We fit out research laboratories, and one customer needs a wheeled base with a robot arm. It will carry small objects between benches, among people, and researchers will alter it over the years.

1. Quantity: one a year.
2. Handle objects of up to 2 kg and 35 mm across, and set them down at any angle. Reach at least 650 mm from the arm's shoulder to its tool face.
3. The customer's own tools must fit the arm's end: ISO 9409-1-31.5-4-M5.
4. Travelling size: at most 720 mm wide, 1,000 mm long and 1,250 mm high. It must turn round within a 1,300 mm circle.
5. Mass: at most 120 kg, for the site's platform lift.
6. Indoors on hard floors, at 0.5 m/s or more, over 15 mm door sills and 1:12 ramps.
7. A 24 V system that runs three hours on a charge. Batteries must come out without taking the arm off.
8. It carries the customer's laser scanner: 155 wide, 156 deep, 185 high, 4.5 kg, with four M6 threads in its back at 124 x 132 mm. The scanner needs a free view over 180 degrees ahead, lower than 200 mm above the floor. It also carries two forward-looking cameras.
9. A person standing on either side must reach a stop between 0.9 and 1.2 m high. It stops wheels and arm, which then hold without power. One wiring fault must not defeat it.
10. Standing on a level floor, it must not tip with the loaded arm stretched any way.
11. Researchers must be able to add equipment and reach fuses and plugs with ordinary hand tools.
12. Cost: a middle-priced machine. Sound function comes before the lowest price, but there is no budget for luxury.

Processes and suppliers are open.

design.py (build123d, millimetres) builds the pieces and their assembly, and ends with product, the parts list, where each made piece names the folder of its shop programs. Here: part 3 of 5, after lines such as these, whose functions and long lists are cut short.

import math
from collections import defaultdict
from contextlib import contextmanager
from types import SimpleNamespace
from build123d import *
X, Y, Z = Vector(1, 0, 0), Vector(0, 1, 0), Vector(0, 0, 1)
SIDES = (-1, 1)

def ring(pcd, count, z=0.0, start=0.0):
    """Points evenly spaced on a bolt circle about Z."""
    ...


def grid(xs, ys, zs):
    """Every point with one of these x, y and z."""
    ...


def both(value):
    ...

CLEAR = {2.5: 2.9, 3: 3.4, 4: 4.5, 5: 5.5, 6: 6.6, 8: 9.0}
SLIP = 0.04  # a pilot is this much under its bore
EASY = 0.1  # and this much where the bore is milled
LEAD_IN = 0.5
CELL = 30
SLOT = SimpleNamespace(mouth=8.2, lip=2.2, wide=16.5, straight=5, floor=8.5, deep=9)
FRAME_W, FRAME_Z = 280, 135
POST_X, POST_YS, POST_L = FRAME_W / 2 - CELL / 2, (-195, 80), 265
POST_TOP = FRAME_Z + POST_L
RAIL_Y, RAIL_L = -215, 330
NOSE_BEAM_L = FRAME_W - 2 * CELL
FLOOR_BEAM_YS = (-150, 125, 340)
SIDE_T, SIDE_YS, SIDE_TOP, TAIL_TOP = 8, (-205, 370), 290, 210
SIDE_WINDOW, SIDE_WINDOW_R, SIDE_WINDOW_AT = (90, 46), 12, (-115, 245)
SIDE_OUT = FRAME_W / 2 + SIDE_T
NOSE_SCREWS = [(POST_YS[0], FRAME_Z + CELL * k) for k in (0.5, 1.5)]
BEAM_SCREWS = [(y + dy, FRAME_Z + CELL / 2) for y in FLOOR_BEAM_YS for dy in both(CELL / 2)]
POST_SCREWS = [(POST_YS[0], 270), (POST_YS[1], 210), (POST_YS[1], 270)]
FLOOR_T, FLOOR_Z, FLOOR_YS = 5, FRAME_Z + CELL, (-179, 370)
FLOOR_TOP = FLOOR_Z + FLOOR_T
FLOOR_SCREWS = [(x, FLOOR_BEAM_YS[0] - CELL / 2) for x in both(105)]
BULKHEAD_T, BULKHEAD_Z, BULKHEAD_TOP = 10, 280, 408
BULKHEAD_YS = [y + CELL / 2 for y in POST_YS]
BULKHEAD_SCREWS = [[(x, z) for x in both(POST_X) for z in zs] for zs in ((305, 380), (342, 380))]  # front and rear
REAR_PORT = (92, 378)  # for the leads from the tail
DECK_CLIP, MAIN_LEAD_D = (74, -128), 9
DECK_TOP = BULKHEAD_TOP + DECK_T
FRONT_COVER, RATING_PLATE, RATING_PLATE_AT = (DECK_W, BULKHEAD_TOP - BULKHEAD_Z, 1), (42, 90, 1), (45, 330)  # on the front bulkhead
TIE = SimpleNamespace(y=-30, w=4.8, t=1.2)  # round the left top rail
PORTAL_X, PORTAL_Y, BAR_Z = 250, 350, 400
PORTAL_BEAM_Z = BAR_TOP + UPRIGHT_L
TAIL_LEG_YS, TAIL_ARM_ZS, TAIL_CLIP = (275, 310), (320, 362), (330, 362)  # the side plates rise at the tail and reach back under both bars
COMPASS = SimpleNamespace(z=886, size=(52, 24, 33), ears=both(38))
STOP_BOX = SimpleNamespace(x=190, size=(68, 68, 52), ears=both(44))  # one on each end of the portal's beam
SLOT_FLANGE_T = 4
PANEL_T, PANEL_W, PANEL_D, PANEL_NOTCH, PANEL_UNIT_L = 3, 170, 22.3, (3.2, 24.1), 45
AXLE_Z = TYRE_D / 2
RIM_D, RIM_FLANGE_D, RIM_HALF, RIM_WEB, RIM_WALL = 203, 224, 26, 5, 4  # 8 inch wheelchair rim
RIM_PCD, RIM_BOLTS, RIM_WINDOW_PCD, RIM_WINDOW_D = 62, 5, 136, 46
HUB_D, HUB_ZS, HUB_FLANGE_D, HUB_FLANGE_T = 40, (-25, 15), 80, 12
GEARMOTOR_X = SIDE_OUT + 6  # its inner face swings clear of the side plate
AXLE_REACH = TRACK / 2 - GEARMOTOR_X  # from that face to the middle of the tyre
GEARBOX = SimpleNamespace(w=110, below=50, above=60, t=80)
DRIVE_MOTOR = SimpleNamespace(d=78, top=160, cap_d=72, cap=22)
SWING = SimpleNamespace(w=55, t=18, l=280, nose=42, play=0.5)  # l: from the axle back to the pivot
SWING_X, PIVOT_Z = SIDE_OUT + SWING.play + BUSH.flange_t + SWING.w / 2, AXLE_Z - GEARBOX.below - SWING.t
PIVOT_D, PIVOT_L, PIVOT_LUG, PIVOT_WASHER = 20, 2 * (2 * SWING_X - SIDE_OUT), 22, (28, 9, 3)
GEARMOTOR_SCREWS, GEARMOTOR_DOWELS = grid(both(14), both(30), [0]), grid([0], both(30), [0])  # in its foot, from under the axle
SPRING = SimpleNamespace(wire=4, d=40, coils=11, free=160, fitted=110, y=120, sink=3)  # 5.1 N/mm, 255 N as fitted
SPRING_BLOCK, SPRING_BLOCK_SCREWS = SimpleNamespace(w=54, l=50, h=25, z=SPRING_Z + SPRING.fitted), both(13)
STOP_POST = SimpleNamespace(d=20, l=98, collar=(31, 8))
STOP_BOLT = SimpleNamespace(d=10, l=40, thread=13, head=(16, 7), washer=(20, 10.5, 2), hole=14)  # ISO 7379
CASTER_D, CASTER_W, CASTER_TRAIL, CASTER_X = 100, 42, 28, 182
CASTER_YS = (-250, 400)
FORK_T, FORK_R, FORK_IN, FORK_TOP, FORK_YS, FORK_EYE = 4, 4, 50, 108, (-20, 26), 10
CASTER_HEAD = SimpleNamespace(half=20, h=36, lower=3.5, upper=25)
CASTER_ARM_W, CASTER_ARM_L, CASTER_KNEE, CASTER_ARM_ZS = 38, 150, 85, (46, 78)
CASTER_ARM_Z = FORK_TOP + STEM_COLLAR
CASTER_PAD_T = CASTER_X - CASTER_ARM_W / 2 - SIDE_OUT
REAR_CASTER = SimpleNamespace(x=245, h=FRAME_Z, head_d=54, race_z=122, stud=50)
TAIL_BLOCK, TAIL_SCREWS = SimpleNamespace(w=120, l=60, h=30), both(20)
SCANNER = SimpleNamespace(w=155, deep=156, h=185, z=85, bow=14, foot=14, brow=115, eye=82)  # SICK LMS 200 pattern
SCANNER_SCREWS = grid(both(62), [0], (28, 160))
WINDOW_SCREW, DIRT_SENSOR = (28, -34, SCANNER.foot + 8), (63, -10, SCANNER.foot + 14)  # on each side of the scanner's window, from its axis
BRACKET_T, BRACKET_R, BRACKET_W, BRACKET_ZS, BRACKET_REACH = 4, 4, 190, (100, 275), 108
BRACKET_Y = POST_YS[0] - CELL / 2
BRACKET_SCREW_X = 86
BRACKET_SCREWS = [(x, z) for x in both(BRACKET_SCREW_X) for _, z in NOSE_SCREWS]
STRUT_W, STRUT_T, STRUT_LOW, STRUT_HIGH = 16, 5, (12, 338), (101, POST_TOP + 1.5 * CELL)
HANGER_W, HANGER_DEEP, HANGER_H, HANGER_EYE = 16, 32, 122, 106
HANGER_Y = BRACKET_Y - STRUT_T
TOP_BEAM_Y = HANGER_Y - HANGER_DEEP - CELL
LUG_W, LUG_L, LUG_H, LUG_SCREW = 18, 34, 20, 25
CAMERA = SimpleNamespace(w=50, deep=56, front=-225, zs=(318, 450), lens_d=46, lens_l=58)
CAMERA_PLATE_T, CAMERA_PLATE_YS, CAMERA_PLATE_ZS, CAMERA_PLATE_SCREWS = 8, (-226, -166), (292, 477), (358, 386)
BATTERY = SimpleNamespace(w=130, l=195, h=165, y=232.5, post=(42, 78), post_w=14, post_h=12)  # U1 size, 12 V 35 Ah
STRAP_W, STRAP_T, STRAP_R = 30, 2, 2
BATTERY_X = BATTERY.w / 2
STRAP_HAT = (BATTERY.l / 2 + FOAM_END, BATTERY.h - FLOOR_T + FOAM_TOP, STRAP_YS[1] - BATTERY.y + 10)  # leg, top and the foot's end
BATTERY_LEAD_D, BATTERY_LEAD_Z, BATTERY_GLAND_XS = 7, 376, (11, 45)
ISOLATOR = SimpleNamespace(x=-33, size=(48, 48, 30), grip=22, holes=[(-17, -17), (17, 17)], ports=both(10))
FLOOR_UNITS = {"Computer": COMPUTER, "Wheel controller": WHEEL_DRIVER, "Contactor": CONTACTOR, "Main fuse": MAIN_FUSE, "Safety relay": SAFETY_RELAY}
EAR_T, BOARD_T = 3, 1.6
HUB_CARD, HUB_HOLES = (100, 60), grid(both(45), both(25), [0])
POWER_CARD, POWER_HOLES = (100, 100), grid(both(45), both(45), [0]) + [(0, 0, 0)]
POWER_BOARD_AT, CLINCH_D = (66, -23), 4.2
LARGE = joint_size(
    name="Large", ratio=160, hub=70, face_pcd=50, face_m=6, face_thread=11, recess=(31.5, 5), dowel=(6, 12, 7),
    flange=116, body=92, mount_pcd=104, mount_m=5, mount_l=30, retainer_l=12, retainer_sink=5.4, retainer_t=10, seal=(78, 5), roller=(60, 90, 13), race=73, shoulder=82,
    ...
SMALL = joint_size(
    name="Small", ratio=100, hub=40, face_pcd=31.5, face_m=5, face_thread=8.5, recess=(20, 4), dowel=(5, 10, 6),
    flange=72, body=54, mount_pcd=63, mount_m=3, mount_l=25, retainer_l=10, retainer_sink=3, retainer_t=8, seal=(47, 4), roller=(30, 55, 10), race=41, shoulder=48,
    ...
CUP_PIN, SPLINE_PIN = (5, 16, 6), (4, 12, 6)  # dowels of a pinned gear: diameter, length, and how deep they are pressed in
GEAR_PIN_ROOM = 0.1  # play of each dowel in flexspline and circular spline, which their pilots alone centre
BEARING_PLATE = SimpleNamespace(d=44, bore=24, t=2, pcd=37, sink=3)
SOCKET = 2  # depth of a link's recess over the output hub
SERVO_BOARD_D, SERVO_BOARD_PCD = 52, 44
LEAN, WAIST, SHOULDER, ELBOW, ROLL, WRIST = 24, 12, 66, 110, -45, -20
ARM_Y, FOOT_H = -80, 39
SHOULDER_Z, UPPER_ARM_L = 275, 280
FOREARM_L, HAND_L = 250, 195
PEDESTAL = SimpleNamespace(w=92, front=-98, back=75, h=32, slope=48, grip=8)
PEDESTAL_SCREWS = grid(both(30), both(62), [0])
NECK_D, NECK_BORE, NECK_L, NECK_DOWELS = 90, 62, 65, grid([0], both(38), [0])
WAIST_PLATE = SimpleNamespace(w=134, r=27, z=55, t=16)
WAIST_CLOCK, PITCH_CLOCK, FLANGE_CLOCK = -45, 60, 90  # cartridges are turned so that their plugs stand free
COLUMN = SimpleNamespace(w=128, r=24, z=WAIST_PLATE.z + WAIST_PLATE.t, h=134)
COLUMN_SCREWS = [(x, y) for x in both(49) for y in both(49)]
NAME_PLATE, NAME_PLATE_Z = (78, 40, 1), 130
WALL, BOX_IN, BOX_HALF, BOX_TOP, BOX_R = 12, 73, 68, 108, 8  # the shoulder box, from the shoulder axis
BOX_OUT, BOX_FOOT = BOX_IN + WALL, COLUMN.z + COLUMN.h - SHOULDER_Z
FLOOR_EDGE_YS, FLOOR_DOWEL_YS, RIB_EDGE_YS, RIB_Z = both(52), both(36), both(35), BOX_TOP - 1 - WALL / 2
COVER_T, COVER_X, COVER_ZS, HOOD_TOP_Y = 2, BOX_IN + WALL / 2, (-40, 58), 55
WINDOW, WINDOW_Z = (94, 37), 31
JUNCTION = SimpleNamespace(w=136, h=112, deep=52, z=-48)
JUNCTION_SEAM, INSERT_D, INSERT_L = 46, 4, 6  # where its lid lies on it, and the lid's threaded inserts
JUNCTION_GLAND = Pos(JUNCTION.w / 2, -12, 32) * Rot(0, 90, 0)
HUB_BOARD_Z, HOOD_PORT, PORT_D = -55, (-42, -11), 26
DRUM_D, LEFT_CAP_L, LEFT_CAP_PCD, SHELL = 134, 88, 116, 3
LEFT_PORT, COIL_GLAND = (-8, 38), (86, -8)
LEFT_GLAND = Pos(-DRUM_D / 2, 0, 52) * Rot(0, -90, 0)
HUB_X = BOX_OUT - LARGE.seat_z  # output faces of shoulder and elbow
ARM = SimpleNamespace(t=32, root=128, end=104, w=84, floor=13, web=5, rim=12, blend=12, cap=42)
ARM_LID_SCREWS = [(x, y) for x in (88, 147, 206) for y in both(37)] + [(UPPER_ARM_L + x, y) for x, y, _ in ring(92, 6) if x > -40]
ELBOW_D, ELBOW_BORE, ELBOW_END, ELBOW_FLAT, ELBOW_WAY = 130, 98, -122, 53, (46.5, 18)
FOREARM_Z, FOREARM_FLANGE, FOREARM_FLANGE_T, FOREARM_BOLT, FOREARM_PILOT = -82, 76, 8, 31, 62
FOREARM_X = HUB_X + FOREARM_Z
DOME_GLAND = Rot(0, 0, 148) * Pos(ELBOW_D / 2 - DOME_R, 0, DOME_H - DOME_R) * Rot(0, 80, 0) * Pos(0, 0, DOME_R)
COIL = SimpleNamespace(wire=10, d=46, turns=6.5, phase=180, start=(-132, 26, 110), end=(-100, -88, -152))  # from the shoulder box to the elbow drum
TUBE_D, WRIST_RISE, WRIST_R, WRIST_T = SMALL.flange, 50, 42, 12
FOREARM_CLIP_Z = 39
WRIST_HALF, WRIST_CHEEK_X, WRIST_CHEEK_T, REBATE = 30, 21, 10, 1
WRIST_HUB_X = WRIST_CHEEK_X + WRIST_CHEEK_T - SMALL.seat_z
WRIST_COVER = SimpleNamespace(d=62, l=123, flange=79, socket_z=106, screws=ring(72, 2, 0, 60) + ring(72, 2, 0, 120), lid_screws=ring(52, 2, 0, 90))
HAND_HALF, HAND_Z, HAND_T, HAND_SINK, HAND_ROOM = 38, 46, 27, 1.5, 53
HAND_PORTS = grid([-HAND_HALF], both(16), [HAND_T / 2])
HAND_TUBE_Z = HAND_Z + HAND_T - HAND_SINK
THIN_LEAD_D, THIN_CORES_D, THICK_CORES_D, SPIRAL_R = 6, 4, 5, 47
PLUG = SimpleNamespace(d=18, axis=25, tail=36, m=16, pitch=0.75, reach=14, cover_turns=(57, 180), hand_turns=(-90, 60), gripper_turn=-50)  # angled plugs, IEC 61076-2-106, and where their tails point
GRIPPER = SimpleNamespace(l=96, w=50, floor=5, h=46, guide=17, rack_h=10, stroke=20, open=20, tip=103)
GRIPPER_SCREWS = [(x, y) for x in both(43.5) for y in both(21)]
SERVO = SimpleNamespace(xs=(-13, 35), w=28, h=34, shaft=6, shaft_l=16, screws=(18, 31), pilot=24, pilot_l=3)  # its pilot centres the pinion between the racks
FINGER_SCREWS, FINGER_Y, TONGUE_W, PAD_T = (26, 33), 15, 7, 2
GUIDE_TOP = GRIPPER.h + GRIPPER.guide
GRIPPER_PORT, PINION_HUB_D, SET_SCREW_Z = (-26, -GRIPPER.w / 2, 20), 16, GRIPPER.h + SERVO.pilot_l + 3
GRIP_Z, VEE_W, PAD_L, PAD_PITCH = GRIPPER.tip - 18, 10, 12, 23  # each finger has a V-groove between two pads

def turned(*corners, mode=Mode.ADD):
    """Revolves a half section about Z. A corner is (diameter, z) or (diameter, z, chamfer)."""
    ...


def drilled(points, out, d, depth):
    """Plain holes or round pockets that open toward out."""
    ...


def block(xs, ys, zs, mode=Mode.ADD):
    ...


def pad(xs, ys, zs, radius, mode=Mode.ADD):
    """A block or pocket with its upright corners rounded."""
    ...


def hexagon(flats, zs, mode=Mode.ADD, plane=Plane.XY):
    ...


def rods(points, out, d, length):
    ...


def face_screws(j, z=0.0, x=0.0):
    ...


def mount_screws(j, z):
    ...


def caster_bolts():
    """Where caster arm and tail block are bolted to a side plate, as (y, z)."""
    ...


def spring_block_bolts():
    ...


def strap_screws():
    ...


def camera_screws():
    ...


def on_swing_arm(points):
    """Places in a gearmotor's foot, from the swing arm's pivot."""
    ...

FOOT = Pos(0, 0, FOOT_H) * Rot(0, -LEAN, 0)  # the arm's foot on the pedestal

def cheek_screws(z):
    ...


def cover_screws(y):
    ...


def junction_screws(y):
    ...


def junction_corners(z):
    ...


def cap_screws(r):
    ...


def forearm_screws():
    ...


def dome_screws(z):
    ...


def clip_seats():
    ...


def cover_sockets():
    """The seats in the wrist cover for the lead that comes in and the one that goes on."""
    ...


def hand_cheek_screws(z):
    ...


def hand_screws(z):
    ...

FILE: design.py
def make_panel_unit(head_d, head_h):
    """A 22 mm button, switch or socket in one piece, for panels of 1 to 6 mm; its contacts lie in the barrel, and a nib stops it turning."""
    with BuildPart() as unit:
        turned((0, -PANEL_UNIT_L), (20, -PANEL_UNIT_L, 1), (20, -14), (22, -14), (22, 0), (29, 0), (29, 6, 1), (head_d, 6), (head_d, head_h, 2), (0, head_h))
        block(both(PANEL_NOTCH[0] / 2 - 0.1), (0, PANEL_NOTCH[1] - PANEL_D / 2 - 0.2), (-1, 0))
    return unit.part


def slot_box(box):
    """A case on a flange that two screws hold on a profile's slot, along X."""
    w, deep, h = box.size
    pad(both(box.ears[1] + 7), both(min(deep, CELL) / 2), (0, SLOT_FLANGE_T), 3)
    pad(both(w / 2), both(deep / 2), (0, h), 4)
    drilled(grid(box.ears, [0], [0]), -Z, CLEAR[6], SLOT_FLANGE_T)


def make_compass():
    w, deep, h = COMPASS.size
    with BuildPart() as compass:
        slot_box(COMPASS)
        block(both(w / 2 - 6), (-deep / 2, 1 - deep / 2), (8, h - 4), Mode.SUBTRACT)
        rods([(-w / 2, 0, h - 10)], -X, 7, 6)
    return compass.part


def make_stop_box():
    _, deep, h = STOP_BOX.size
    with BuildPart() as box:
        slot_box(STOP_BOX)
        rods([(0, deep / 2, h / 2)], Y, 16, 14)  # its gland
    return box.part


def make_stop_button():
    with BuildPart() as button:
        turned((0, 0), (29, 0), (29, 8, 1), (18, 8), (18, 16), (40, 16), (40, 30, 4), (0, 30))
    return button.part


def make_thin_nut(d, flats, high):
    with BuildPart() as nut:
        hexagon(flats, (0, high))
        drilled([(0, 0, high)], Z, d, high)
    return nut.part


def make_capacitor():
    with BuildPart() as can:
        turned((0, -10), (8, -10), (8, 0), (42, 0, 1), (42, 58, 1), (0, 58))
        rods(grid([0], both(10), [58]), Z, 8, 5)
    return can.part


def make_display():
    with BuildPart() as module:
        pad(both(WINDOW[0] / 2), both(WINDOW[1] / 2), (0, 8), 1)
        block(both(10), (-16, -10), (8, 13))
    return module.part

def make_circular_spline(j):
    (pilot, pilot_l), bore = j.pilot, j.cup + 0.1
    with BuildPart() as spline:
        turned((bore, j.spline_z + pilot_l), (pilot - 0.02, j.spline_z + pilot_l, 0.3), (pilot - 0.02, j.spline_z), (j.spline - 0.02, j.spline_z), (j.spline - 0.02, j.motor_z, 0.3), (bore, j.motor_z))
        drilled(ring(j.stack_pcd, 6, j.spline_z, 30), Z, CLEAR[j.stack_m], j.spline_t)
        if j.pinned:
            drilled(j.spline_pins, Z, SPLINE_PIN[0] + GEAR_PIN_ROOM, j.spline_t)
    return spline.part


def make_flexspline(j):
    (boss, boss_t, bore), web = j.boss, j.seat_z - 1.5
    with BuildPart() as cup:
        turned((bore, j.seat_z), (boss, j.seat_z), (boss, web), (j.cup, web, 0.5), (j.cup, j.motor_z), (j.cup - 1.4, j.motor_z), (j.cup - 1.4, web - 0.7), (boss, web - 0.7), (boss, j.seat_z - boss_t), (bore, j.seat_z - boss_t))
        drilled(ring(j.cup_pcd, 6, j.seat_z, 30), Z, CLEAR[j.cup_m], boss_t)
        if j.pinned:
            drilled(j.cup_pins, -Z, CUP_PIN[0] + GEAR_PIN_ROOM, boss_t)
    return cup.part


def make_wave_generator(j):
    rim, hub, back = j.cup - 1.5, j.rotor_bore, j.motor_z + 0.5
    with BuildPart() as plug:
        turned((j.wave_bore, j.wave_z), (hub + 2, j.wave_z), (hub + 2, j.spline_z), (rim, j.spline_z, LEAD_IN), (rim, back), (hub, back), (hub, j.front_z), (j.wave_bore, j.front_z))
        block((j.wave_bore / 2 - j.flat + 0.01, j.wave_bore / 2 + 0.5), both(j.wave_bore / 3), (j.wave_z, j.front_z + 1.5))
    return plug.part


def brake_disc_zs(j):
    return j.brake_z - 2, j.brake_z - 5


def make_brake(j):
    (d, h), (front, back) = j.brake, brake_disc_zs(j)
    with BuildPart() as brake:
        turned((j.tail_d + 2, j.brake_z), (d, j.brake_z), (d, j.brake_z - h), (j.tail_d + 2, j.brake_z - h))
        drilled([(0, 0, front + 0.2)], Z, 2 * j.brake_flat - 3, front - back + 0.4)
        block((-d, -j.brake_flat), both(d), (j.brake_z, j.brake_z - h), Mode.SUBTRACT)
        drilled(ring(j.brake_pcd, 2, j.brake_z, 90), Z, CLEAR[j.brake_m], h)
        if j.board_on_brake:
            drilled(ring(SERVO_BOARD_PCD, 3, j.standoff_z), -Z, 3, 6)
    return brake.part


def make_brake_disc(j):
    zs = brake_disc_zs(j)
    with BuildPart() as disc:
        turned((j.tail_d, zs[0]), (2 * j.brake_flat - 4, zs[0]), (2 * j.brake_flat - 4, zs[1]), (j.tail_d, zs[1]))
        block((j.tail_d / 2 - j.flat + 0.01, j.tail_d / 2 + 0.5), both(j.tail_d / 3), zs)
    return disc.part


def make_servo():
    with BuildPart() as case:
        pad(SERVO.xs, both(SERVO.w / 2), (GRIPPER.h - SERVO.h, GRIPPER.h), 3)
        rods([(0, 0, GRIPPER.h)], Z, SERVO.pilot - SLIP, SERVO.pilot_l)
        drilled([(0, 0, GRIPPER.h + SERVO.pilot_l)], Z, SERVO.shaft + 0.04, SERVO.pilot_l + 12)
        drilled(grid(SERVO.screws, [0], [GRIPPER.h]), Z, 3, 7)
    return case.part


def make_servo_shaft():
    with BuildPart() as shaft:
        rods([(0, 0, GRIPPER.h - 12)], Z, SERVO.shaft - 0.02, SERVO.shaft_l + 12)
        block((SERVO.shaft / 2 - 0.5, SERVO.shaft), both(SERVO.shaft), (GRIPPER.h + SERVO.pilot_l + 1, GUIDE_TOP), Mode.SUBTRACT)
    return shaft.part


# ================================================================ where everything goes, in the order of assembly
class Plan:
    """Collects the place and body of every copy, the joins, and the steps of assembly."""

    def __init__(self):
        self.places, self.bodies = defaultdict(list), defaultdict(list)
        self.joins, self.groups, self.steps, self.body = [], [], [], "base"

    def place(self, piece, at, body=None):
        self.places[piece].append(at)
        name = f"{piece}-{len(self.places[piece])}"
        self.bodies[body or self.body].append(name)
        return name

    def step(self, names, at=Location(), way=Z, travel=60):
        """Puts copies or groups in from the side way, which is given in the frame at."""
        self.steps.append({"put": names, "from": heading(at, way), "travel": travel} if self.steps else {"put": names})

    def put(self, piece, at, way=Z, travel=60, body=None, join=None):
        name = self.place(piece, at, body)
        self.step([name], at, way, travel)
        if join:
            self.joins.append([name, *join])
        return name

    def several(self, piece, at, points, out, travel=40, body=None):
        """One copy at each point, with its Z along out."""
        names = [self.place(piece, at * Location(Plane(p, z_dir=out)), body) for p in points]
        self.step(names, at, out, travel)
        return names

    def screws(self, kind, m, length, at, points, out, body=None):
        return self.several(f"{kind} screw {'ST' if kind == 'Tapping' else 'M'}{m}x{length}", at, points, out, length + 10, body)

    def dowels(self, size, holder, at, points, out, body=None):
        """Pressed into the holder, whose holes open at these points."""
        d, length, depth = size
        pins = self.several(f"Dowel {d}x{length}", at, [Vector(p) - out * depth for p in points], out, 15, body)
        self.joins += [[pin, holder, "press"] for pin in pins]

    def slot_nuts(self, points, out, entry, travel):
        names = [self.place("Slot nut", Location(Plane(p, x_dir=entry, z_dir=out))) for p in points]
        self.step(names, way=entry, travel=travel)

    def bearing(self, size, at, inner_body, outer_body, way, travel=60):
        rings = [self.place(f"Bearing {size} {part} ring", at, body) for part, body in (("inner", inner_body), ("outer", outer_body))]
        self.step(rings, at, way, travel)
        return rings

    @contextmanager
    def group(self, name):
        """What is put inside this block is built aside on the bench."""
        outer, self.steps = self.steps, []
        yield f"@{name}"
        self.groups.append({"group": name, "steps": self.steps})
        self.steps = outer


def spot(at, point=(0, 0, 0)):
    return [round(v, 4) for v in (at * Pos(point)).position]


def heading(at, way):
    return [round(v, 6) for v in (at * Pos(way)).position - at.position]


def frame(origin, x_dir, z_dir):
    return Location(Plane(origin, x_dir=x_dir, z_dir=z_dir))


WORLD, FLIP = Location(), Rot(180, 0, 0)
SIDEWAYS = frame((0, 0, 0), Z, X)  # X along a link, Z along its pitch axis
NECK_AT = Pos(0, ARM_Y, DECK_TOP) * FOOT
TURRET_AT = NECK_AT * Rot(0, 0, -WAIST)
BOX_AT = TURRET_AT * Pos(0, 0, SHOULDER_Z)
HOOD_AT = BOX_AT * frame((0, -BOX_HALF - COVER_T, 0), X, -Y)  # the hood's front, with Y up
UPPER_ARM_AT = BOX_AT * Rot(-SHOULDER, 0, 0)
ELBOW_AT = UPPER_ARM_AT * Pos(0, 0, UPPER_ARM_L) * Rot(-ELBOW, 0, 0)
FOREARM_AT = ELBOW_AT * Pos(FOREARM_X, 0, 0)
WRIST_AT = FOREARM_AT * Pos(0, 0, FOREARM_L) * Rot(0, 0, ROLL)
HAND_AT = WRIST_AT * Rot(-WRIST, 0, 0)
FLANGE_AT = HAND_AT * Pos(0, 0, HAND_L) * Rot(0, 0, 90)
ON_HUB, ON_WRIST_HUB, WAIST_HUB = Pos(HUB_X, 0, 0) * SIDEWAYS, Pos(WRIST_HUB_X, 0, 0) * SIDEWAYS, Pos(0, 0, NECK_L - SOCKET) * FLIP
ROLL_AT = WRIST_AT * Pos(0, 0, -WRIST_RISE)
LEFT_CAP_AT = BOX_AT * Pos(-BOX_OUT, 0, 0) * SIDEWAYS * FLIP
WRIST_COVER_AT = WRIST_AT * Pos(WRIST_CHEEK_X, 0, 0) * SIDEWAYS * FLIP
COVER_SOCKETS = [seat * Rot(0, 0, turn) for seat, turn in zip(cover_sockets(), PLUG.cover_turns)]
HAND_SOCKETS = [HAND_AT * Pos(0, 0, HAND_Z) * frame(port, Z, -X) * Rot(0, 0, turn) for port, turn in zip(HAND_PORTS, PLUG.hand_turns)]
GRIPPER_SOCKET = FLANGE_AT * frame(GRIPPER_PORT, X, -Y) * Rot(0, 0, PLUG.gripper_turn)
PLUGS = [("wrist", WRIST_COVER_AT * seat) for seat in COVER_SOCKETS] + [("hand", at) for at in HAND_SOCKETS] + [("gripper", GRIPPER_SOCKET)]
FOREARM_CLIP_AT = FOREARM_AT * frame((0, TUBE_D / 2, ELBOW_FLAT + FOREARM_CLIP_Z), X, Y)
TAIL_CLIPS_AT = {side: frame((side * FRAME_W / 2, *TAIL_CLIP), -Y * side, -X * side) for side in SIDES}
COMPASS_AT = frame((PORTAL_X - CELL / 2, PORTAL_Y, COMPASS.z), Z, -X)
STOP_BOXES_AT = {side: Pos(side * STOP_BOX.x, PORTAL_Y, PORTAL_BEAM_Z + CELL) for side in SIDES}
DECK_CLIP_AT = frame((*DECK_CLIP, DECK_TOP), -Y, Z)
ISOLATOR_AT = frame((ISOLATOR.x, BULKHEAD_YS[1] + BULKHEAD_T, BATTERY_LEAD_Z), -X, Y)


def axis(size, parent, child, case_at, hub_at, case_on_child, middle, swing, rated, peak, speed):
    """One axis of the arm: its cartridge, the links that carry case and hub, and its data. middle is where the middle of its range lies from the pose drawn."""
    case, hub = (child, parent) if case_on_child else (parent, child)
    return SimpleNamespace(j=size, parent=parent, child=child, case=case, hub=hub, case_at=case_at, hub_at=hub_at, case_on_child=case_on_child,
                           board_at=case_at * Pos(0, 0, size.board_z) * FLIP, range=[middle - swing, middle + swing], rated=rated, peak=peak, speed=speed)


AXES = {
    "waist": axis(LARGE, "base", "turret", TURRET_AT * Rot(0, 0, WAIST_CLOCK) * WAIST_HUB, NECK_AT * WAIST_HUB, True, -WAIST, 150, 70, 140, 60),
    "shoulder": axis(LARGE, "turret", "upper arm", BOX_AT * ON_HUB, UPPER_ARM_AT * ON_HUB, False, SHOULDER, 100, 70, 140, 60),
    "elbow": axis(LARGE, "upper arm", "forearm", ELBOW_AT * ON_HUB, UPPER_ARM_AT * Pos(0, 0, UPPER_ARM_L) * ON_HUB, True, ELBOW, 135, 70, 140, 75),
    "forearm roll": axis(SMALL, "forearm", "wrist", ROLL_AT * Rot(0, 0, 180 - ROLL), ROLL_AT, False, -ROLL, 160, 10, 25, 120),
    "wrist pitch": axis(SMALL, "wrist", "hand", WRIST_AT * ON_WRIST_HUB * Rot(0, 0, PITCH_CLOCK), HAND_AT * ON_WRIST_HUB, False, WRIST, 100, 10, 25, 120),
    "flange roll": axis(SMALL, "hand", "gripper", FLANGE_AT * Rot(0, 0, FLANGE_CLOCK), FLANGE_AT, False, 0, 180, 10, 25, 180),
}
WHEELS = {"left wheel": -1, "right wheel": 1}
SWINGS = {-1: "left swing arm", 1: "right swing arm"}
CASTERS = {f"{end} {hand} caster": (side * x, y) for end, x, y in zip(("front", "rear"), (CASTER_X, REAR_CASTER.x), CASTER_YS) for hand, side in zip(("left", "right"), SIDES)}


def axle_at(side):
    return frame((side * GEARMOTOR_X, 0, AXLE_Z), Y * side, X * side)


def lay_cartridge(plan, name):
    """Builds one joint on the bench: the motor, the gear end, then both together."""
    a = AXES[name]
    j, at, out, rotor = a.j, a.case_at, a.hub_at, f"{name} rotor"
    put = lambda piece, where, way, body, join=None: plan.put(f"{j.name} {piece}", where, way, 110, body, join)
    plan.body = a.case
    with plan.group(f"{name} rotor") as rotor_group:
        shaft = put("rotor shaft", at, Z, rotor)
        a.rotor = put("motor rotor", at, -Z, rotor, (shaft, "glue"))
        plan.put(j.magnet_name, at * Pos(0, 0, j.tail_z), -Z, 10, rotor, (shaft, "glue"))
    with plan.group(f"{name} end shield") as shield_group:  # each ring is pressed while it can be backed up
        shield = put("end shield", at, Z, a.case)
        put("lead sleeve", at * Pos(-j.lead_r, 0, 0), Z, a.case, (shield, "press"))
        rear = plan.bearing(j.ball_name, at * Pos(0, 0, j.rear_z - j.ball[2]), rotor, a.case, Z)
        if j.located:
            put("bearing plate", at * Pos(0, 0, j.rear_z), Z, a.case)
            plan.screws("Cap", 3, 10, at, ring(BEARING_PLATE.pcd, 3, j.brake_z + BEARING_PLATE.sink + EASY), -Z)
        plan.step([rotor_group], at, Z, 60)
        if j.located:
            plan.put("Shaft circlip", at * Pos(0, 0, j.rear_z - j.ball[2]), -Z, 40, rotor, (shaft, "snap"))
        front = plan.bearing(j.ball_name, at * Pos(0, 0, j.front_z - j.ball[2]), rotor, a.case, Z)
        plan.joins += [[front[0], shaft, "press"], [rear[0], shaft, "press"], [rear[1], shield, "press" if j.located else "glue"]]
    with plan.group(f"{name} motor") as motor_group:
        housing = put("motor housing", at, Z, a.case)
        put("wave washer", at * Pos(0, 0, j.front_z), -Z, a.case)
        a.stator = put("motor stator", at, -Z, a.case, (housing, "glue"))
        plan.step([shield_group], at, -Z, 80)  # the front bearing slides in, onto the wave washer
        a.wave = put("wave generator", at, Z, rotor)
        put("lock washer", at * Pos(0, 0, j.wave_z), Z, rotor)
        plan.screws("Button", j.wave_m, 2 * j.wave_m, at, [(0, 0, j.wave_z + j.lock_washer[1])], Z, rotor)
    if j is SMALL:  # it has no pins of its own
        hub = hub_group = plan.place("Small output hub", out, a.hub)
    else:
        with plan.group(f"{name} hub") as hub_group:
            hub = put("output hub", out, Z, a.hub)
            plan.dowels(j.dowel, hub, out, [(j.face_pcd / 2, 0, 0)], Z, a.hub)
            plan.dowels(CUP_PIN, hub, out, [(x, y, j.clamp_z) for x, y, _ in j.cup_pins], -Z, a.hub)
    with plan.group(f"{name} cartridge") as cartridge:
        case = put("gear case", at, Z, a.case)
        if j.pinned:
            plan.dowels(SPLINE_PIN, case, at, j.spline_pins, -Z)
        rings = [plan.place(f"{j.name} crossed roller inner ring", out, a.hub), plan.place(f"{j.name} crossed roller outer ring", at, a.case)]
        plan.step(rings, at, Z, 30)
        retainer = put("retainer", at, Z, a.case)
        plan.screws("Cap", j.mount_m, j.retainer_l, at, ring(j.mount_pcd, 3, j.nose_z - j.retainer_sink), Z)
        put("lip seal", at, Z, a.case, (retainer, "press"))
        plan.step([hub_group], at, Z, 110)
        plan.joins.append([hub, rings[0], "press"])
        put("clamp disc", out, -Z, a.hub)
        a.cup = put("flexspline", out, -Z, a.hub)
        plan.screws("Cap", j.cup_m, j.cup_screw, out, ring(j.cup_pcd, 6, j.seat_z - j.boss[1], 30), -Z, a.hub)
        put("circular spline", at, -Z, a.case)
        plan.step([motor_group], at, -Z, 40)
        plan.screws("Cap", j.stack_m, j.stack_l, at, ring(j.stack_pcd, 6, j.brake_z, 30), -Z)
        plan.step([plan.place(f"{j.name} brake", at), plan.place(f"{j.name} brake disc", at, rotor)], at, -Z, 40)
        plan.screws("Cap", j.brake_m, j.brake_l, at, ring(j.brake_pcd, 2, j.brake_z - j.brake[1], 90), -Z)
        plan.several(f"Standoff M3x{j.standoff}", at, ring(SERVO_BOARD_PCD, 3, j.standoff_z), -Z)
        plan.put("Servo board", a.board_at)
        plan.screws("Cap", 3, 6, at, ring(SERVO_BOARD_PCD, 3, j.board_z - BOARD_T), -Z)
    return cartridge


def mount_cartridge(plan, name):
    """Slides a joint into its link from the output side, and bolts its flange down."""
    a = AXES[name]
    plan.step([lay_cartridge(plan, name)], a.case_at, Z, 160)
    plan.screws("Cap", a.j.mount_m, a.j.mount_l, a.case_at, mount_screws(a.j, a.j.nose_z - a.j.mount_m), Z)


def put_on_hub(plan, piece, at, name, way=Z):
    """A link with its own dowel, which finds the open hole in a small joint's hub."""
    with plan.group(piece.lower()) as link:
        holder = plan.put(piece, at)
        plan.dowels((*SMALL.dowel[:2], GRIPPER.floor), holder, AXES[name].hub_at, [(SMALL.face_pcd / 2, 0, 0)], -Z)
    plan.step([link], at, way, 20)


def bolt_to_hub(plan, name, length, grip):
    a = AXES[name]
    plan.screws("Cap", a.j.face_m, length, a.hub_at, face_screws(a.j, grip), Z, a.hub)


def lay_glands(plan, piece, at, fitting, *seats, turns=(0,)):
    """A cover with its glands or sockets, which are tightened from outside into their nuts."""
    with plan.group(piece.lower()) as cover:
        plan.put(piece, at)
        for seat, turn in zip(seats, turns):
            nut = plan.place("Gland nut M20", at * seat * Pos(0, 0, -SHELL) * FLIP)
            plan.steps.append({"put": [nut], "path": [heading(at * seat, -Z * 14), heading(at, -Z * 150)]})
            plan.put(fitting, at * seat * Rot(0, 0, turn), Z, 15)
    return cover


def lay_clip(plan, d, at, body=None):
    plan.put(f"Cable clip {d}", at, Z, 15, body)
    plan.screws("Button", 5, 10, at, [(0, 0, 3)], Z, body)


def lay_turret(plan):
    """Waist and shoulder, on the deck."""
    waist, box, side = AXES["waist"], BOX_AT, lambda x: BOX_AT * Pos(x, 0, 0) * SIDEWAYS
    plan.body = "turret"
    plan.put("Waist plate", TURRET_AT * Pos(0, 0, WAIST_PLATE.z))
    plan.step([lay_cartridge(plan, "waist")], TURRET_AT, Z, 30)
    plan.screws("Cap", 5, 35, waist.case_at, mount_screws(LARGE, LARGE.seat_z), -Z)
    column = plan.put("Column", TURRET_AT * Pos(0, 0, COLUMN.z), Z, 170)
    plan.screws("Cap", 6, 20, TURRET_AT, [(x, y, WAIST_PLATE.z + 6) for x, y in COLUMN_SCREWS], -Z)
    plan.put("Name plate", TURRET_AT * frame((0, -COLUMN.w / 2, NAME_PLATE_Z), X, -Y), join=(column, "glue"))
    with plan.group("shoulder floor") as floor_group:
        floor = plan.put("Shoulder floor", box * Pos(0, 0, BOX_FOOT))
        for way in SIDES:
            plan.dowels(LARGE.dowel, floor, box, grid([way * BOX_IN], FLOOR_DOWEL_YS, [BOX_FOOT + WALL / 2]), X * way)
    plan.step([floor_group], box)
    plan.screws("Cap", 6, 20, box, [(x, y, BOX_FOOT + WALL - 6) for x, y in COLUMN_SCREWS], Z)
    plan.put("Neck", NECK_AT, -Z, body="base")
    with plan.group("pedestal") as pedestal_group:
        pedestal = plan.put("Pedestal", Pos(0, ARM_Y, DECK_TOP), body="base")
        plan.dowels(LARGE.dowel, pedestal, NECK_AT, NECK_DOWELS, Z, "base")
    plan.step([pedestal_group], NECK_AT, -Z, 60)
    bolt_to_hub(plan, "waist", 80, NECK_L - SOCKET + PEDESTAL.grip)
    plan.put("Deck", Pos(0, 0, BULKHEAD_TOP), -Z, body="base")
    plan.screws("Cap", 8, 25, Pos(0, ARM_Y, BULKHEAD_TOP), PEDESTAL_SCREWS, -Z, "base")
    lay_clip(plan, MAIN_LEAD_D, DECK_CLIP_AT, "base")
    plan.put("Right cheek", side(BOX_IN))
    plan.put("Cross rib", box * Pos(0, 0, RIB_Z), -X)
    plan.screws("Button", 6, 25, side(BOX_IN), cheek_screws(WALL), Z)
    mount_cartridge(plan, "shoulder")
    left = side(-BOX_OUT)
    with plan.group("left cheek") as cheek_group:
        plan.put("Left cheek", left)
        plan.put("Bus capacitor", LEFT_CAP_AT, Z, 20)
        plan.step([lay_glands(plan, "Left cap", LEFT_CAP_AT, f"Cable gland {THIN_LEAD_D}", LEFT_GLAND)], LEFT_CAP_AT, Z, 80)
        plan.screws("Tapping", 3.5, 25, left, ring(LEFT_CAP_PCD, 3, WALL), Z)
        plan.several(f"Cable gland {COIL.wire}", left, [(*COIL_GLAND, 0)], -Z, 15)
    plan.step([cheek_group], box, -X)
    plan.screws("Button", 6, 25, left, cheek_screws(0), -Z)
    with plan.group("hood") as hood_group:
        hood = plan.put("Hood", box)
        inside = lambda z, gap=0: box * frame((0, gap - BOX_HALF, z), X, Y)
        outside = lambda z, gap=0: HOOD_AT * Pos(0, z, gap)
        for x, y, _ in HUB_HOLES:
            plan.put("Clinch standoff", outside(HUB_BOARD_Z + y, -COVER_T) * Pos(x, 0, 0), -Z, 15, join=(hood, "press"))
        plan.put("Hood grommet", outside(HOOD_PORT[1], -COVER_T) * Pos(HOOD_PORT[0], 0, 0) * FLIP, Z, 15, join=(hood, "snap"))
        plan.put("Hub board", outside(HUB_BOARD_Z, 8 - COVER_T), Z, 30)
        plan.screws("Cap", 3, 6, outside(HUB_BOARD_Z, 8 - COVER_T + BOARD_T), HUB_HOLES, Z)
        pane = plan.put("Display pane", inside(WINDOW_Z), Z, 20, join=(hood, "glue"))
        plan.put("Status display", inside(WINDOW_Z, 2), Z, 20, join=(pane, "glue"))
        plan.step([lay_glands(plan, "Junction box", outside(JUNCTION.z), f"Cable gland {MAIN_LEAD_D}", JUNCTION_GLAND)], outside(0))
        plan.screws("Tapping", 2.9, 9.5, box, junction_screws(-BOX_HALF), Y)
        plan.joins += [[insert, "Junction box-1", "press"] for insert in plan.several("Threaded insert", outside(JUNCTION.z), junction_corners(JUNCTION_SEAM), Z, 15)]
    plan.step([hood_group], box, -Y, 150)
    plan.screws("Button", 4, 10, box, cover_screws(-BOX_HALF - COVER_T), -Y)
    plan.screws("Button", 4, 10, box, grid(both(COVER_X), [HOOD_TOP_Y], [BOX_TOP + COVER_T]), Z)
    plan.put("Junction lid", outside(JUNCTION.z), Z, 20)  # once the arm's leads are plugged in
    plan.screws("Cap", 3, 8, outside(JUNCTION.z), junction_corners(JUNCTION.deep - 3), Z)
    plan.put("Back cover", box * Pos(0, BOX_HALF, 0), Y, 30)
    plan.screws("Button", 4, 10, box, cover_screws(BOX_HALF + COVER_T), Y)


def lay_gripper(plan):
    at, g = FLANGE_AT, GRIPPER
    plan.body = "gripper"
    put_on_hub(plan, "Gripper body", at, "flange roll")
    bolt_to_hub(plan, "flange roll", 12, g.floor)
    plan.put("Lead socket", GRIPPER_SOCKET, Z, 15)
    with plan.group("gripper drive") as drive:
        plan.step([plan.place("Gripper servo", at), plan.place("Gripper servo shaft", at, "pinion")])
        plan.put("Pinion", at, Z, 20, "pinion")
        for out, flat in ((X, 0.5), (Y, 0.01)):
            plan.screws("Set", 3, 5, at, [out * (SERVO.shaft / 2 - flat + 5) + Z * SET_SCREW_Z], out, "pinion")
        plan.put("Rack guide", at, Z, 20)
        plan.screws("Cap", 3, 12, at, grid(SERVO.screws, [0], [GUIDE_TOP - g.rack_h]), Z)
    plan.step([drive], at, Z, 50)
    jaws = {"finger A": at, "finger B": at * Rot(0, 0, 180)}
    for finger, jaw in jaws.items():
        plan.put("Rack", jaw, Z, 20, finger)
    plan.put("Guide cover", at, Z, 20)
    plan.screws("Cap", 3, 25, at, [(x, y, GUIDE_TOP + COVER_T) for x, y in GRIPPER_SCREWS], Z)
    for finger, jaw in jaws.items():
        blade = plan.put("Finger", jaw, Z, 20, finger)
        plan.screws("Cap", 3, 16, jaw, grid(FINGER_SCREWS, [FINGER_Y], [GUIDE_TOP + COVER_T + 7.3]), Z, finger)
        for z in both(PAD_PITCH / 2):
            plan.put("Finger pad", jaw * frame((g.open + PAD_T, 0, GRIP_Z + z), Z, -X), Z, 10, finger, (blade, "glue"))


def lay_arm(plan):
    """From the shoulder's output hub to the tool flange."""
    elbow, arm = AXES["elbow"].case_at, AXES["shoulder"].hub_at * Pos(0, 0, -SOCKET)
    plan.body = "upper arm"
    plan.put("Upper arm", arm)
    bolt_to_hub(plan, "shoulder", 20, ARM.floor - SOCKET)
    with plan.group("forearm") as forearm_group:
        plan.body = "forearm"
        plan.put("Elbow drum", elbow)
        with plan.group("forearm tube") as tube:  # its board is plugged in through the open foot, and the lead laid in the empty drum
            plan.put("Forearm", FOREARM_AT * Pos(0, 0, ELBOW_FLAT))
            mount_cartridge(plan, "forearm roll")
            lay_clip(plan, THIN_LEAD_D, FOREARM_CLIP_AT)
        plan.step([tube], FOREARM_AT, Z, 20)
        plan.screws("Cap", 5, 16, elbow * Pos(FOREARM_FLANGE_T, 0, 0), forearm_screws(), X)
        mount_cartridge(plan, "elbow")
        dome = elbow * Pos(0, 0, ELBOW_END) * FLIP
        plan.step([lay_glands(plan, "Elbow dome", dome, f"Cable gland {COIL.wire}", DOME_GLAND)], dome)
        plan.screws("Cap", 4, 16, dome, dome_screws(8), Z)
        for point, out in clip_seats():
            lay_clip(plan, THIN_LEAD_D, elbow * frame(point, -Z, out))
    plan.step([forearm_group], elbow, -Z, 40)
    bolt_to_hub(plan, "elbow", 20, ARM.floor - SOCKET)
    plan.body = "upper arm"
    plan.put("Arm lid", arm * Pos(0, 0, ARM.t))
    plan.screws("Button", 4, 10, arm, [(x, y, ARM.t + COVER_T) for x, y in ARM_LID_SCREWS], Z)
    plan.put("Shoulder cap", arm)
    for point, out in cap_screws(DRUM_D / 2):
        plan.screws("Button", 4, 10, arm, [point], out)
    plan.body = "wrist"
    put_on_hub(plan, "Wrist cheek", WRIST_AT * Pos(WRIST_CHEEK_X, 0, 0) * SIDEWAYS, "forearm roll", X)
    bolt_to_hub(plan, "forearm roll", 12, WRIST_T - SOCKET - 5)
    mount_cartridge(plan, "wrist pitch")
    plan.step([lay_glands(plan, "Wrist cover", WRIST_COVER_AT, "Lead socket", *cover_sockets(), turns=PLUG.cover_turns)], WRIST_COVER_AT, Z, 100)
    plan.several("Cap screw M3x10", WRIST_COVER_AT * Pos(0, 0, SHELL), WRIST_COVER.screws, Z, WRIST_COVER.l + 10)
    lid = WRIST_COVER_AT * Pos(0, 0, WRIST_COVER.l)
    plan.put("Wrist lid", lid, Z, 20)
    plan.screws("Tapping", 2.9, 9.5, lid * Pos(0, 0, COVER_T), WRIST_COVER.lid_screws, Z)
    with plan.group("hand") as hand_group:
        plan.body = "hand"
        base, cheek = HAND_AT * Pos(0, 0, HAND_Z), AXES["wrist pitch"].hub_at * Pos(0, 0, -SOCKET)
        plan.put("Hand tube", HAND_AT * Pos(0, 0, HAND_TUBE_Z))
        mount_cartridge(plan, "flange roll")
        with plan.group("hand base") as base_group:  # its sockets' leads are plugged in before it closes the tube
            plan.put("Hand base", base)
            for seat in HAND_SOCKETS:
                plan.put("Lead socket", seat, Z, 15)
        plan.step([base_group], base, -Z, 20)
        plan.screws("Cap", 4, 30, base, hand_screws(4.5), -Z)
        put_on_hub(plan, "Hand cheek", cheek, "wrist pitch")
        plan.screws("Cap", 5, 25, cheek, hand_cheek_screws(WRIST_T), Z)
        lay_gripper(plan)
    plan.steps.append({"put": [hand_group], "path": [heading(cheek, Z * 12), heading(HAND_AT, -Y * 150)]})
    bolt_to_hub(plan, "wrist pitch", 12, WRIST_T - SOCKET - 5)
    for body, seat in reversed(PLUGS):
        plug = plan.place("Lead plug", seat, body)
        plan.steps.append({"put": [plug], "path": [heading(seat, Z * 12)] + [heading(WRIST_COVER_AT, Z * 60)] * (body == "wrist")})
    plan.body = "base"


def lay_frame(plan):
    """Built from the left side plate across to the right one."""
    def fasten_side(side, plate):
        out, at = X * side, Pos(side * SIDE_OUT, 0, 0)
        plan.screws("Button", 8, 25, at, [(0, y, z) for y, z in BEAM_SCREWS], out)
        plan.screws("Cap", 8, 55, at, [(0, y, z) for y, z in NOSE_SCREWS], out)
        plan.slot_nuts([(side * FRAME_W / 2, y, z) for y, z in POST_SCREWS], out, Z, POST_L)
        plan.screws("Button", 6, 16, at, [(0, y, z) for y, z in POST_SCREWS], out)
        plan.put("Window grommet", at * frame((0, *SIDE_WINDOW_AT), Y, out), Z, 20, join=(plate, "snap"))
        plan.put("Foam pad", frame((side * FRAME_W / 2, BATTERY.y, FLOOR_TOP + 20), Z, -out), Z, 20, join=(plate, "glue"))

    left = plan.put("Side plate", Pos(-SIDE_OUT, 0, 0))
    plan.step([plan.place("Floor beam", frame((-FRAME_W / 2, y, FRAME_Z + CELL / 2), -Z, X)) for y in FLOOR_BEAM_YS], way=Z, travel=200)
    plan.step([plan.place("Post", Pos(-POST_X, y, FRAME_Z)) for y in POST_YS], way=Z, travel=200)
    plan.put("Nose beam", frame((-NOSE_BEAM_L / 2, POST_YS[0], FRAME_Z + CELL), Y, X), -X)
    fasten_side(-1, left)
    plan.slot_nuts([(x, y, FLOOR_Z) for x, y in FLOOR_SCREWS + strap_screws()], Z, X, FRAME_W)
    plan.slot_nuts([(x, BRACKET_Y, z) for x, z in BRACKET_SCREWS], -Y, X, FRAME_W)
    plan.step([plan.place("Post", Pos(POST_X, y, FRAME_Z)) for y in POST_YS], way=X)
    fasten_side(1, plan.put("Side plate", Pos(FRAME_W / 2, 0, 0), X))
    floor = Pos(0, 0, FLOOR_TOP)
    plan.put("Floor", Pos(0, 0, FLOOR_Z), Z, POST_L)
    plan.screws("Button", 6, 12, floor, FLOOR_SCREWS, Z)


def lay_front_caster(plan, name):
    (x, y), wheel = CASTERS[name], f"{name} wheel"
    side, swivel = int(math.copysign(1, x)), Pos(x, y, CASTER_ARM_Z)
    axle = frame((x, y + CASTER_TRAIL, CASTER_D / 2), Y, X)
    with plan.group(name) as caster:
        arm = plan.put("Caster arm", swivel)
        upper = plan.bearing("6001", swivel * Pos(0, 0, CASTER_HEAD.upper), name, "base", -Z, 40)
        plan.put("Caster spacer", swivel, -Z, 30)
        plan.put("Caster sleeve", swivel, -Z, 30, name)
        lower = plan.bearing("6001", swivel * Pos(0, 0, CASTER_HEAD.lower), name, "base", -Z, 20)
        plan.put("Circlip", swivel * Pos(0, 0, CASTER_HEAD.lower), -Z, 20, join=(arm, "snap"))
        stem = plan.put("Caster stem", swivel, -Z, 40, name)
        plan.joins += [[race, seat, "press"] for bearing in (lower, upper) for race, seat in zip(bearing, (stem, arm))]
        top = CASTER_HEAD.upper + LARGE.ball[2]
        plan.put("Washer M8", swivel * Pos(0, 0, top), Z, 20, name)
        plan.screws("Button", 8, 12, swivel, [(0, 0, top + 1.6)], Z, name)
        plan.put("Caster fork", Pos(x, y, FORK_TOP), -Z, 20, name)
        plan.screws("Button", 8, 16, WORLD, [(x, y, FORK_TOP - FORK_T)], -Z, name)
        plan.step([plan.place("Caster wheel", axle, wheel), plan.place("Caster wheel bush", axle, name)], way=-Z, travel=80)
        plan.screws("Button", 8, 70, axle, [(0, 0, side * (FORK_IN / 2 + FORK_T))], Z * side, name)
        plan.several("Lock nut M8", axle, [(0, 0, -side * (FORK_IN / 2 + FORK_T))], -Z * side, 15, name)
    plan.put("Caster pad", Pos(side * (SIDE_OUT + CASTER_PAD_T / 2) - x, 0, 0) * swivel, X * side, 30)
    plan.step([caster], way=X * side)
    bolts = caster_bolts()[:2]
    plan.screws("Button", 8, 70, WORLD, [(side * FRAME_W / 2, *bolt) for bolt in bolts], -X * side)
    plan.several("Lock nut M8", WORLD, [(x + side * CASTER_ARM_W / 2, *bolt) for bolt in bolts], X * side, 15)


def lay_rear_caster(plan, name):
    x, y = CASTERS[name]
    side, at, top = int(math.copysign(1, x)), Pos(x, y, 0), REAR_CASTER.h + TAIL_BLOCK.h
    with plan.group(name) as caster:
        plan.put("Tail block", frame((side * SIDE_OUT, y, REAR_CASTER.h), X * side, Z))
        wheel = plan.place("Rear caster wheel", frame((x, y + CASTER_TRAIL, CASTER_D / 2), Y, X), f"{name} wheel")
        plan.step([plan.place("Rear caster head", at), plan.place("Rear caster fork", at, name), wheel], way=-Z)
        plan.put("Washer M12", at * Pos(0, 0, top), Z, 30)
        plan.put("Lock nut M12", at * Pos(0, 0, top + 2.5), Z, 30)
    plan.step([caster], way=X * side)
    plan.screws("Button", 8, 20, WORLD, [(side * FRAME_W / 2, *bolt) for bolt in caster_bolts()[2:]], -X * side)


def lay_pivot(plan):
    plan.put("Pivot shaft", frame((0, SWING.l, PIVOT_Z), Y, X), Z, PIVOT_L)
    plan.screws("Set", 4, 10, WORLD, grid(both(SIDE_OUT - SIDE_T / 2), [SWING.l], [PIVOT_Z - PIVOT_D / 2 - 10]), -Z)

def lay_gearmotor(plan, name):
    """The swing arm hangs down while its spring and block go on, and is then jacked up until the stop bolt goes in."""
    side = WHEELS[name]
    at, pivot, out, seat = axle_at(side), Pos(side * SWING_X, SWING.l, PIVOT_Z), X * side, Pos(side * SWING_X, SPRING.y, SPRING_BLOCK.z)
    top = at * frame((0, DRIVE_MOTOR.top, GEARBOX.t / 2), X, Y)
    plan.body = SWINGS[side]
    with plan.group(SWINGS[side]) as drive:
        arm = plan.put("Swing arm", pivot)
        for way in SIDES:
            plan.put("Pivot bush", pivot * frame((way * SWING.w / 2, 0, 0), Y, X * way), Z, 25, join=(arm, "press"))
        front_pin, rear_pin = on_swing_arm(GEARMOTOR_DOWELS)
        plan.dowels(LARGE.dowel, arm, pivot, [front_pin], Z)
        plan.put("Diamond pin", pivot * Pos(rear_pin), Z, 15, join=(arm, "press"))  # its lands stand across the line to the dowel
        plan.step([plan.place("Gearmotor", at), plan.place("Gearmotor shaft", at, name), plan.place("Gearmotor brake and encoder", top), plan.place("Freewheel lever", Pos(top.position))])
        plan.screws("Cap", 8, 30, pivot * Pos(0, 0, -SWING.t), on_swing_arm(GEARMOTOR_SCREWS), -Z)
    plan.body = "base"
    plan.step([drive], way=out, travel=80)
    plan.several("Wide washer M8", WORLD, [(side * PIVOT_L / 2, SWING.l, PIVOT_Z)], out, 15)
    plan.screws("Button", 8, 20, WORLD, [(side * (PIVOT_L / 2 + PIVOT_WASHER[2]), SWING.l, PIVOT_Z)], out)
    plan.put("Wheel spring", seat * Pos(0, 0, -SPRING.fitted), Z, 20)
    with plan.group(f"{name} spring block") as block_group:
        plan.put("Spring block", frame((side * SIDE_OUT, SPRING.y, SPRING_BLOCK.z), out, Z))
        plan.put("Stop post", seat, -Z, 20)
        plan.screws("Button", 8, 40, seat, [(0, 0, SPRING_BLOCK.h)], Z)
    plan.step([block_group], travel=SPRING.fitted)
    plan.screws("Button", 8, 25, WORLD, [(side * FRAME_W / 2, *bolt) for bolt in spring_block_bolts()], -out)
    under = seat * Pos(0, 0, -STOP_POST.l - STOP_BOLT.l)
    with plan.group(f"{name} stop bolt") as bolt_group:
        plan.put("Stop bolt", under * FLIP)
        plan.put("Washer M10", under, Z, 60)
    plan.step([bolt_group], way=-Z)


def lay_wheel(plan, name):
    at = axle_at(WHEELS[name]) * Pos(0, 0, AXLE_REACH)
    plan.body = name
    with plan.group(name) as wheel:
        plan.put("Wheel hub", at)
        rim = plan.put("Rim half", at * FLIP, -Z)
        plan.put("Tyre", at, Z, 80, join=(rim, "press"))
        plan.put("Rim half", at)
        plan.screws("Button", 8, 20, at, ring(RIM_PCD, RIM_BOLTS, RIM_WEB), Z)
    plan.put("Key", at * Pos(0, 0, HUB_ZS[0]), X, 15)
    plan.step([wheel], at, Z, 90)
    plan.put("Washer M12", at * Pos(0, 0, HUB_ZS[1]), Z, 30)
    plan.put("Lock nut M12", at * Pos(0, 0, HUB_ZS[1] + 2.5), Z, 30)
    plan.body = "base"


def lay_electrics(plan):
    floor = Pos(0, 0, FLOOR_TOP)
    for name, unit in FLOOR_UNITS.items():
        plan.put(name, floor * Pos(*unit.at), Z, 250)
        plan.screws("Button", 5, 8, floor * Pos(*unit.at, EAR_T), unit.ears, Z)
    board = floor * Pos(*POWER_BOARD_AT)
    plan.several("Standoff M3x8", board, POWER_HOLES, Z)
    plan.put("Power board", board * Pos(0, 0, 8), Z, 250)
    plan.screws("Cap", 3, 6, board * Pos(0, 0, 8 + BOARD_T), POWER_HOLES, Z)


def lay_top(plan):
    """Bulkheads, camera plate and top rails."""
    for y, name, screws in zip(BULKHEAD_YS, ("Front bulkhead", "Rear bulkhead"), BULKHEAD_SCREWS):
        plan.slot_nuts([(x, y, z) for x, z in screws], Y, Z, 120)
        plate = plan.put(name, Pos(0, y, 0), Z, 150)
        plan.screws("Button", 6, 18, WORLD, [(x, y + BULKHEAD_T, z) for x, z in screws], Y)
    cover = plan.put("Front cover", frame((0, BULKHEAD_YS[0], (BULKHEAD_Z + BULKHEAD_TOP) / 2), X, -Y), Z, 40, join=("Front bulkhead-1", "glue"))
    plan.put("Rating plate", frame((RATING_PLATE_AT[0], BULKHEAD_YS[0] - FRONT_COVER[2], RATING_PLATE_AT[1]), X, -Y), Z, 40, join=(cover, "glue"))
    for x in both(REAR_PORT[0]):
        plan.put("Bulkhead grommet", frame((x, BULKHEAD_YS[1] + BULKHEAD_T, REAR_PORT[1]), X, Y), Z, 20, join=(plate, "snap"))
    plan.several(f"Cable gland {BATTERY_LEAD_D}", WORLD, grid(BATTERY_GLAND_XS, [BULKHEAD_YS[1] + BULKHEAD_T], [BATTERY_LEAD_Z]), Y, 15)
    plan.put("Battery isolator", ISOLATOR_AT, Z, 20)
    plan.screws("Cap", 4, 30, ISOLATOR_AT * Pos(0, 0, ISOLATOR.grip), ISOLATOR.holes, Z)
    seats = grid([FRAME_W / 2], [POST_YS[0]], CAMERA_PLATE_SCREWS)
    plan.slot_nuts(seats, X, Z, 60)
    with plan.group("cameras") as cameras:
        plan.put("Camera plate", Pos(FRAME_W / 2, 0, 0))
        for z in CAMERA.zs:
            at = Pos(FRAME_W / 2 + CAMERA_PLATE_T + CAMERA.w / 2, CAMERA.front, z)
            plan.put("Camera", at, X, 20)
            plan.put("Lens", at * frame((0, 0, 0), X, -Y), Z, 15)
        plan.screws("Cap", 4, 10, Pos(FRAME_W / 2 + 4.5, 0, 0), camera_screws(), -X)
    plan.step([cameras], way=X, travel=80)
    plan.screws("Button", 6, 16, Pos(CAMERA_PLATE_T, 0, 0), seats, X)
    plan.screws("Button", 8, 20, WORLD, grid(both(POST_X), POST_YS, [POST_TOP + SLOT.lip]), Z)
    for side in SIDES:
        rail_at = frame((side * POST_X, RAIL_Y, POST_TOP + CELL), -X, Y)
        rail = plan.put("Top rail", rail_at, -Z, RAIL_L + 20)
        seat = Vector(side * (POST_X - CELL / 2), BRACKET_Y + LUG_SCREW, STRUT_HIGH[1])
        plan.slot_nuts([seat], -X * side, -Y, 50)
        plan.put("Strut lug", Pos(side * STRUT_HIGH[0], BRACKET_Y, STRUT_HIGH[1]), -X * side, 20)
        plan.screws("Cap", 6, 25, WORLD, [seat - X * side * LUG_W], -X * side)
        if side < 0:
            plan.put("End cap", rail_at, -Z, 20, join=(rail, "press"))
            tie = plan.place("Cable tie", rail_at * Pos(0, 0, TIE.y - RAIL_Y))
            plan.steps.append({"put": [tie], "in_place": "tied"})
            plan.joins.append([tie, rail, "tie"])


def lay_scanner(plan):
    s, bracket_top = SCANNER, BRACKET_ZS[1]
    at = Pos(0, BRACKET_Y - BRACKET_T, s.z)
    with plan.group("scanner") as scanner:
        plan.put("Scanner bracket", Pos(0, BRACKET_Y, 0))
        plan.put("Top beam", frame((-BRACKET_W / 2, TOP_BEAM_Y, bracket_top + CELL / 2), -Z, X), -X)
        seats = grid(both(BRACKET_SCREW_X), [TOP_BEAM_Y - CELL / 2], [bracket_top])
        plan.slot_nuts(seats, -Z, X, BRACKET_W + 20)
        plan.screws("Button", 6, 12, Pos(0, 0, -BRACKET_T), seats, -Z)
        plan.slot_nuts(grid(both(STRUT_LOW[0]), [TOP_BEAM_Y + CELL], [bracket_top + CELL / 2]), Y, X, BRACKET_W)
        plan.step([plan.place("Hanger", Pos(x, HANGER_Y, bracket_top)) for x in both(STRUT_LOW[0])], way=Z)
        plan.screws("Button", 6, 40, WORLD, grid(both(STRUT_LOW[0]), [HANGER_Y], [bracket_top + CELL / 2]), Y)
        for side, name in zip(SIDES, ("Left strut", "Right strut")):
            low, high = (Vector(side * x, BRACKET_Y, z) for x, z in (STRUT_LOW, STRUT_HIGH))
            plan.put(name, frame((low + high) / 2, high - low, -Y), -Z, 20)
        plan.screws("Button", 6, 50, WORLD, grid(both(STRUT_LOW[0]), [HANGER_Y - HANGER_DEEP], [STRUT_LOW[1]]), -Y)
        plan.several("Lock nut M6", WORLD, grid(both(STRUT_LOW[0]), [BRACKET_Y], [STRUT_LOW[1]]), Y, 15)
        eye = at * Pos(0, -s.eye, 0)
        small_parts = [plan.place(piece, eye * Pos(side * x, y, z)) for piece, (x, y, z) in (("Scanner window bolt", WINDOW_SCREW), ("Scanner dirt sensor", DIRT_SENSOR)) for side in SIDES]
        plan.step([plan.place("Scanner", at), plan.place("Scanner window", eye), plan.place("Scanner lamp panel", at * Pos(0, -s.deep, s.h)),
                   plan.place("Scanner type plate", at * Pos(0, 0, s.brow + 12)), *small_parts], way=-Y, travel=120)
        plan.screws("Button", 6, 12, at * Pos(0, BRACKET_T, 0), SCANNER_SCREWS, Y)
    plan.step([scanner], way=-Y, travel=100)
    plan.screws("Cap", 6, 12, WORLD, [(x, BRACKET_Y - BRACKET_T, z) for x, z in BRACKET_SCREWS], -Y)
    plan.screws("Button", 6, 16, WORLD, grid(both(STRUT_HIGH[0]), [HANGER_Y], [STRUT_HIGH[1]]), -Y)


def lay_batteries(plan):
    """Each battery lifts out of the floor with its strap, and slides out over the tail, under the portal."""
    leg, top, _ = STRAP_HAT
    linings = [("Foam strip", frame((0, 0, top), X, -Z))] + [("Thick foam strip", frame((0, end * leg, top / 2), X, -Y * end)) for end in SIDES]
    for side, name in zip(SIDES, ("left battery", "right battery")):
        at = Pos(side * BATTERY_X, BATTERY.y, 0) * Rot(0, 0, 90 - 90 * side)
        with plan.group(f"{name} strap") as padded:
            strap = plan.put("Battery strap", at * Pos(0, 0, FLOOR_TOP))
            for strip, lining in linings:
                plan.put(strip, at * Pos(0, 0, FLOOR_TOP) * lining, X, STRAP_W, join=(strap, "glue"))
        with plan.group(name) as strapped:
            battery = plan.place("Battery", at * Pos(0, 0, FLOOR_Z))
            plan.step([battery, plan.place("Battery handle", at * Pos(0, 0, FLOOR_Z + BATTERY.h))])
            for y, piece, join in zip(both(BATTERY.post[1]), ("Terminal boot", "Terminal fuse"), ("press", "clamp")):
                plan.put(piece, at * Pos(BATTERY.post[0], y, FLOOR_Z + BATTERY.h), Z, 20, join=(battery, join))
            plan.step([padded], way=Z, travel=180)
        plan.steps.append({"put": [strapped], "path": [[0, 0, 2 * FLOOR_T], [0, 280, 0]]})
    plan.screws("Button", 6, 14, Pos(0, 0, FLOOR_TOP + STRAP_T), strap_screws(), Z)
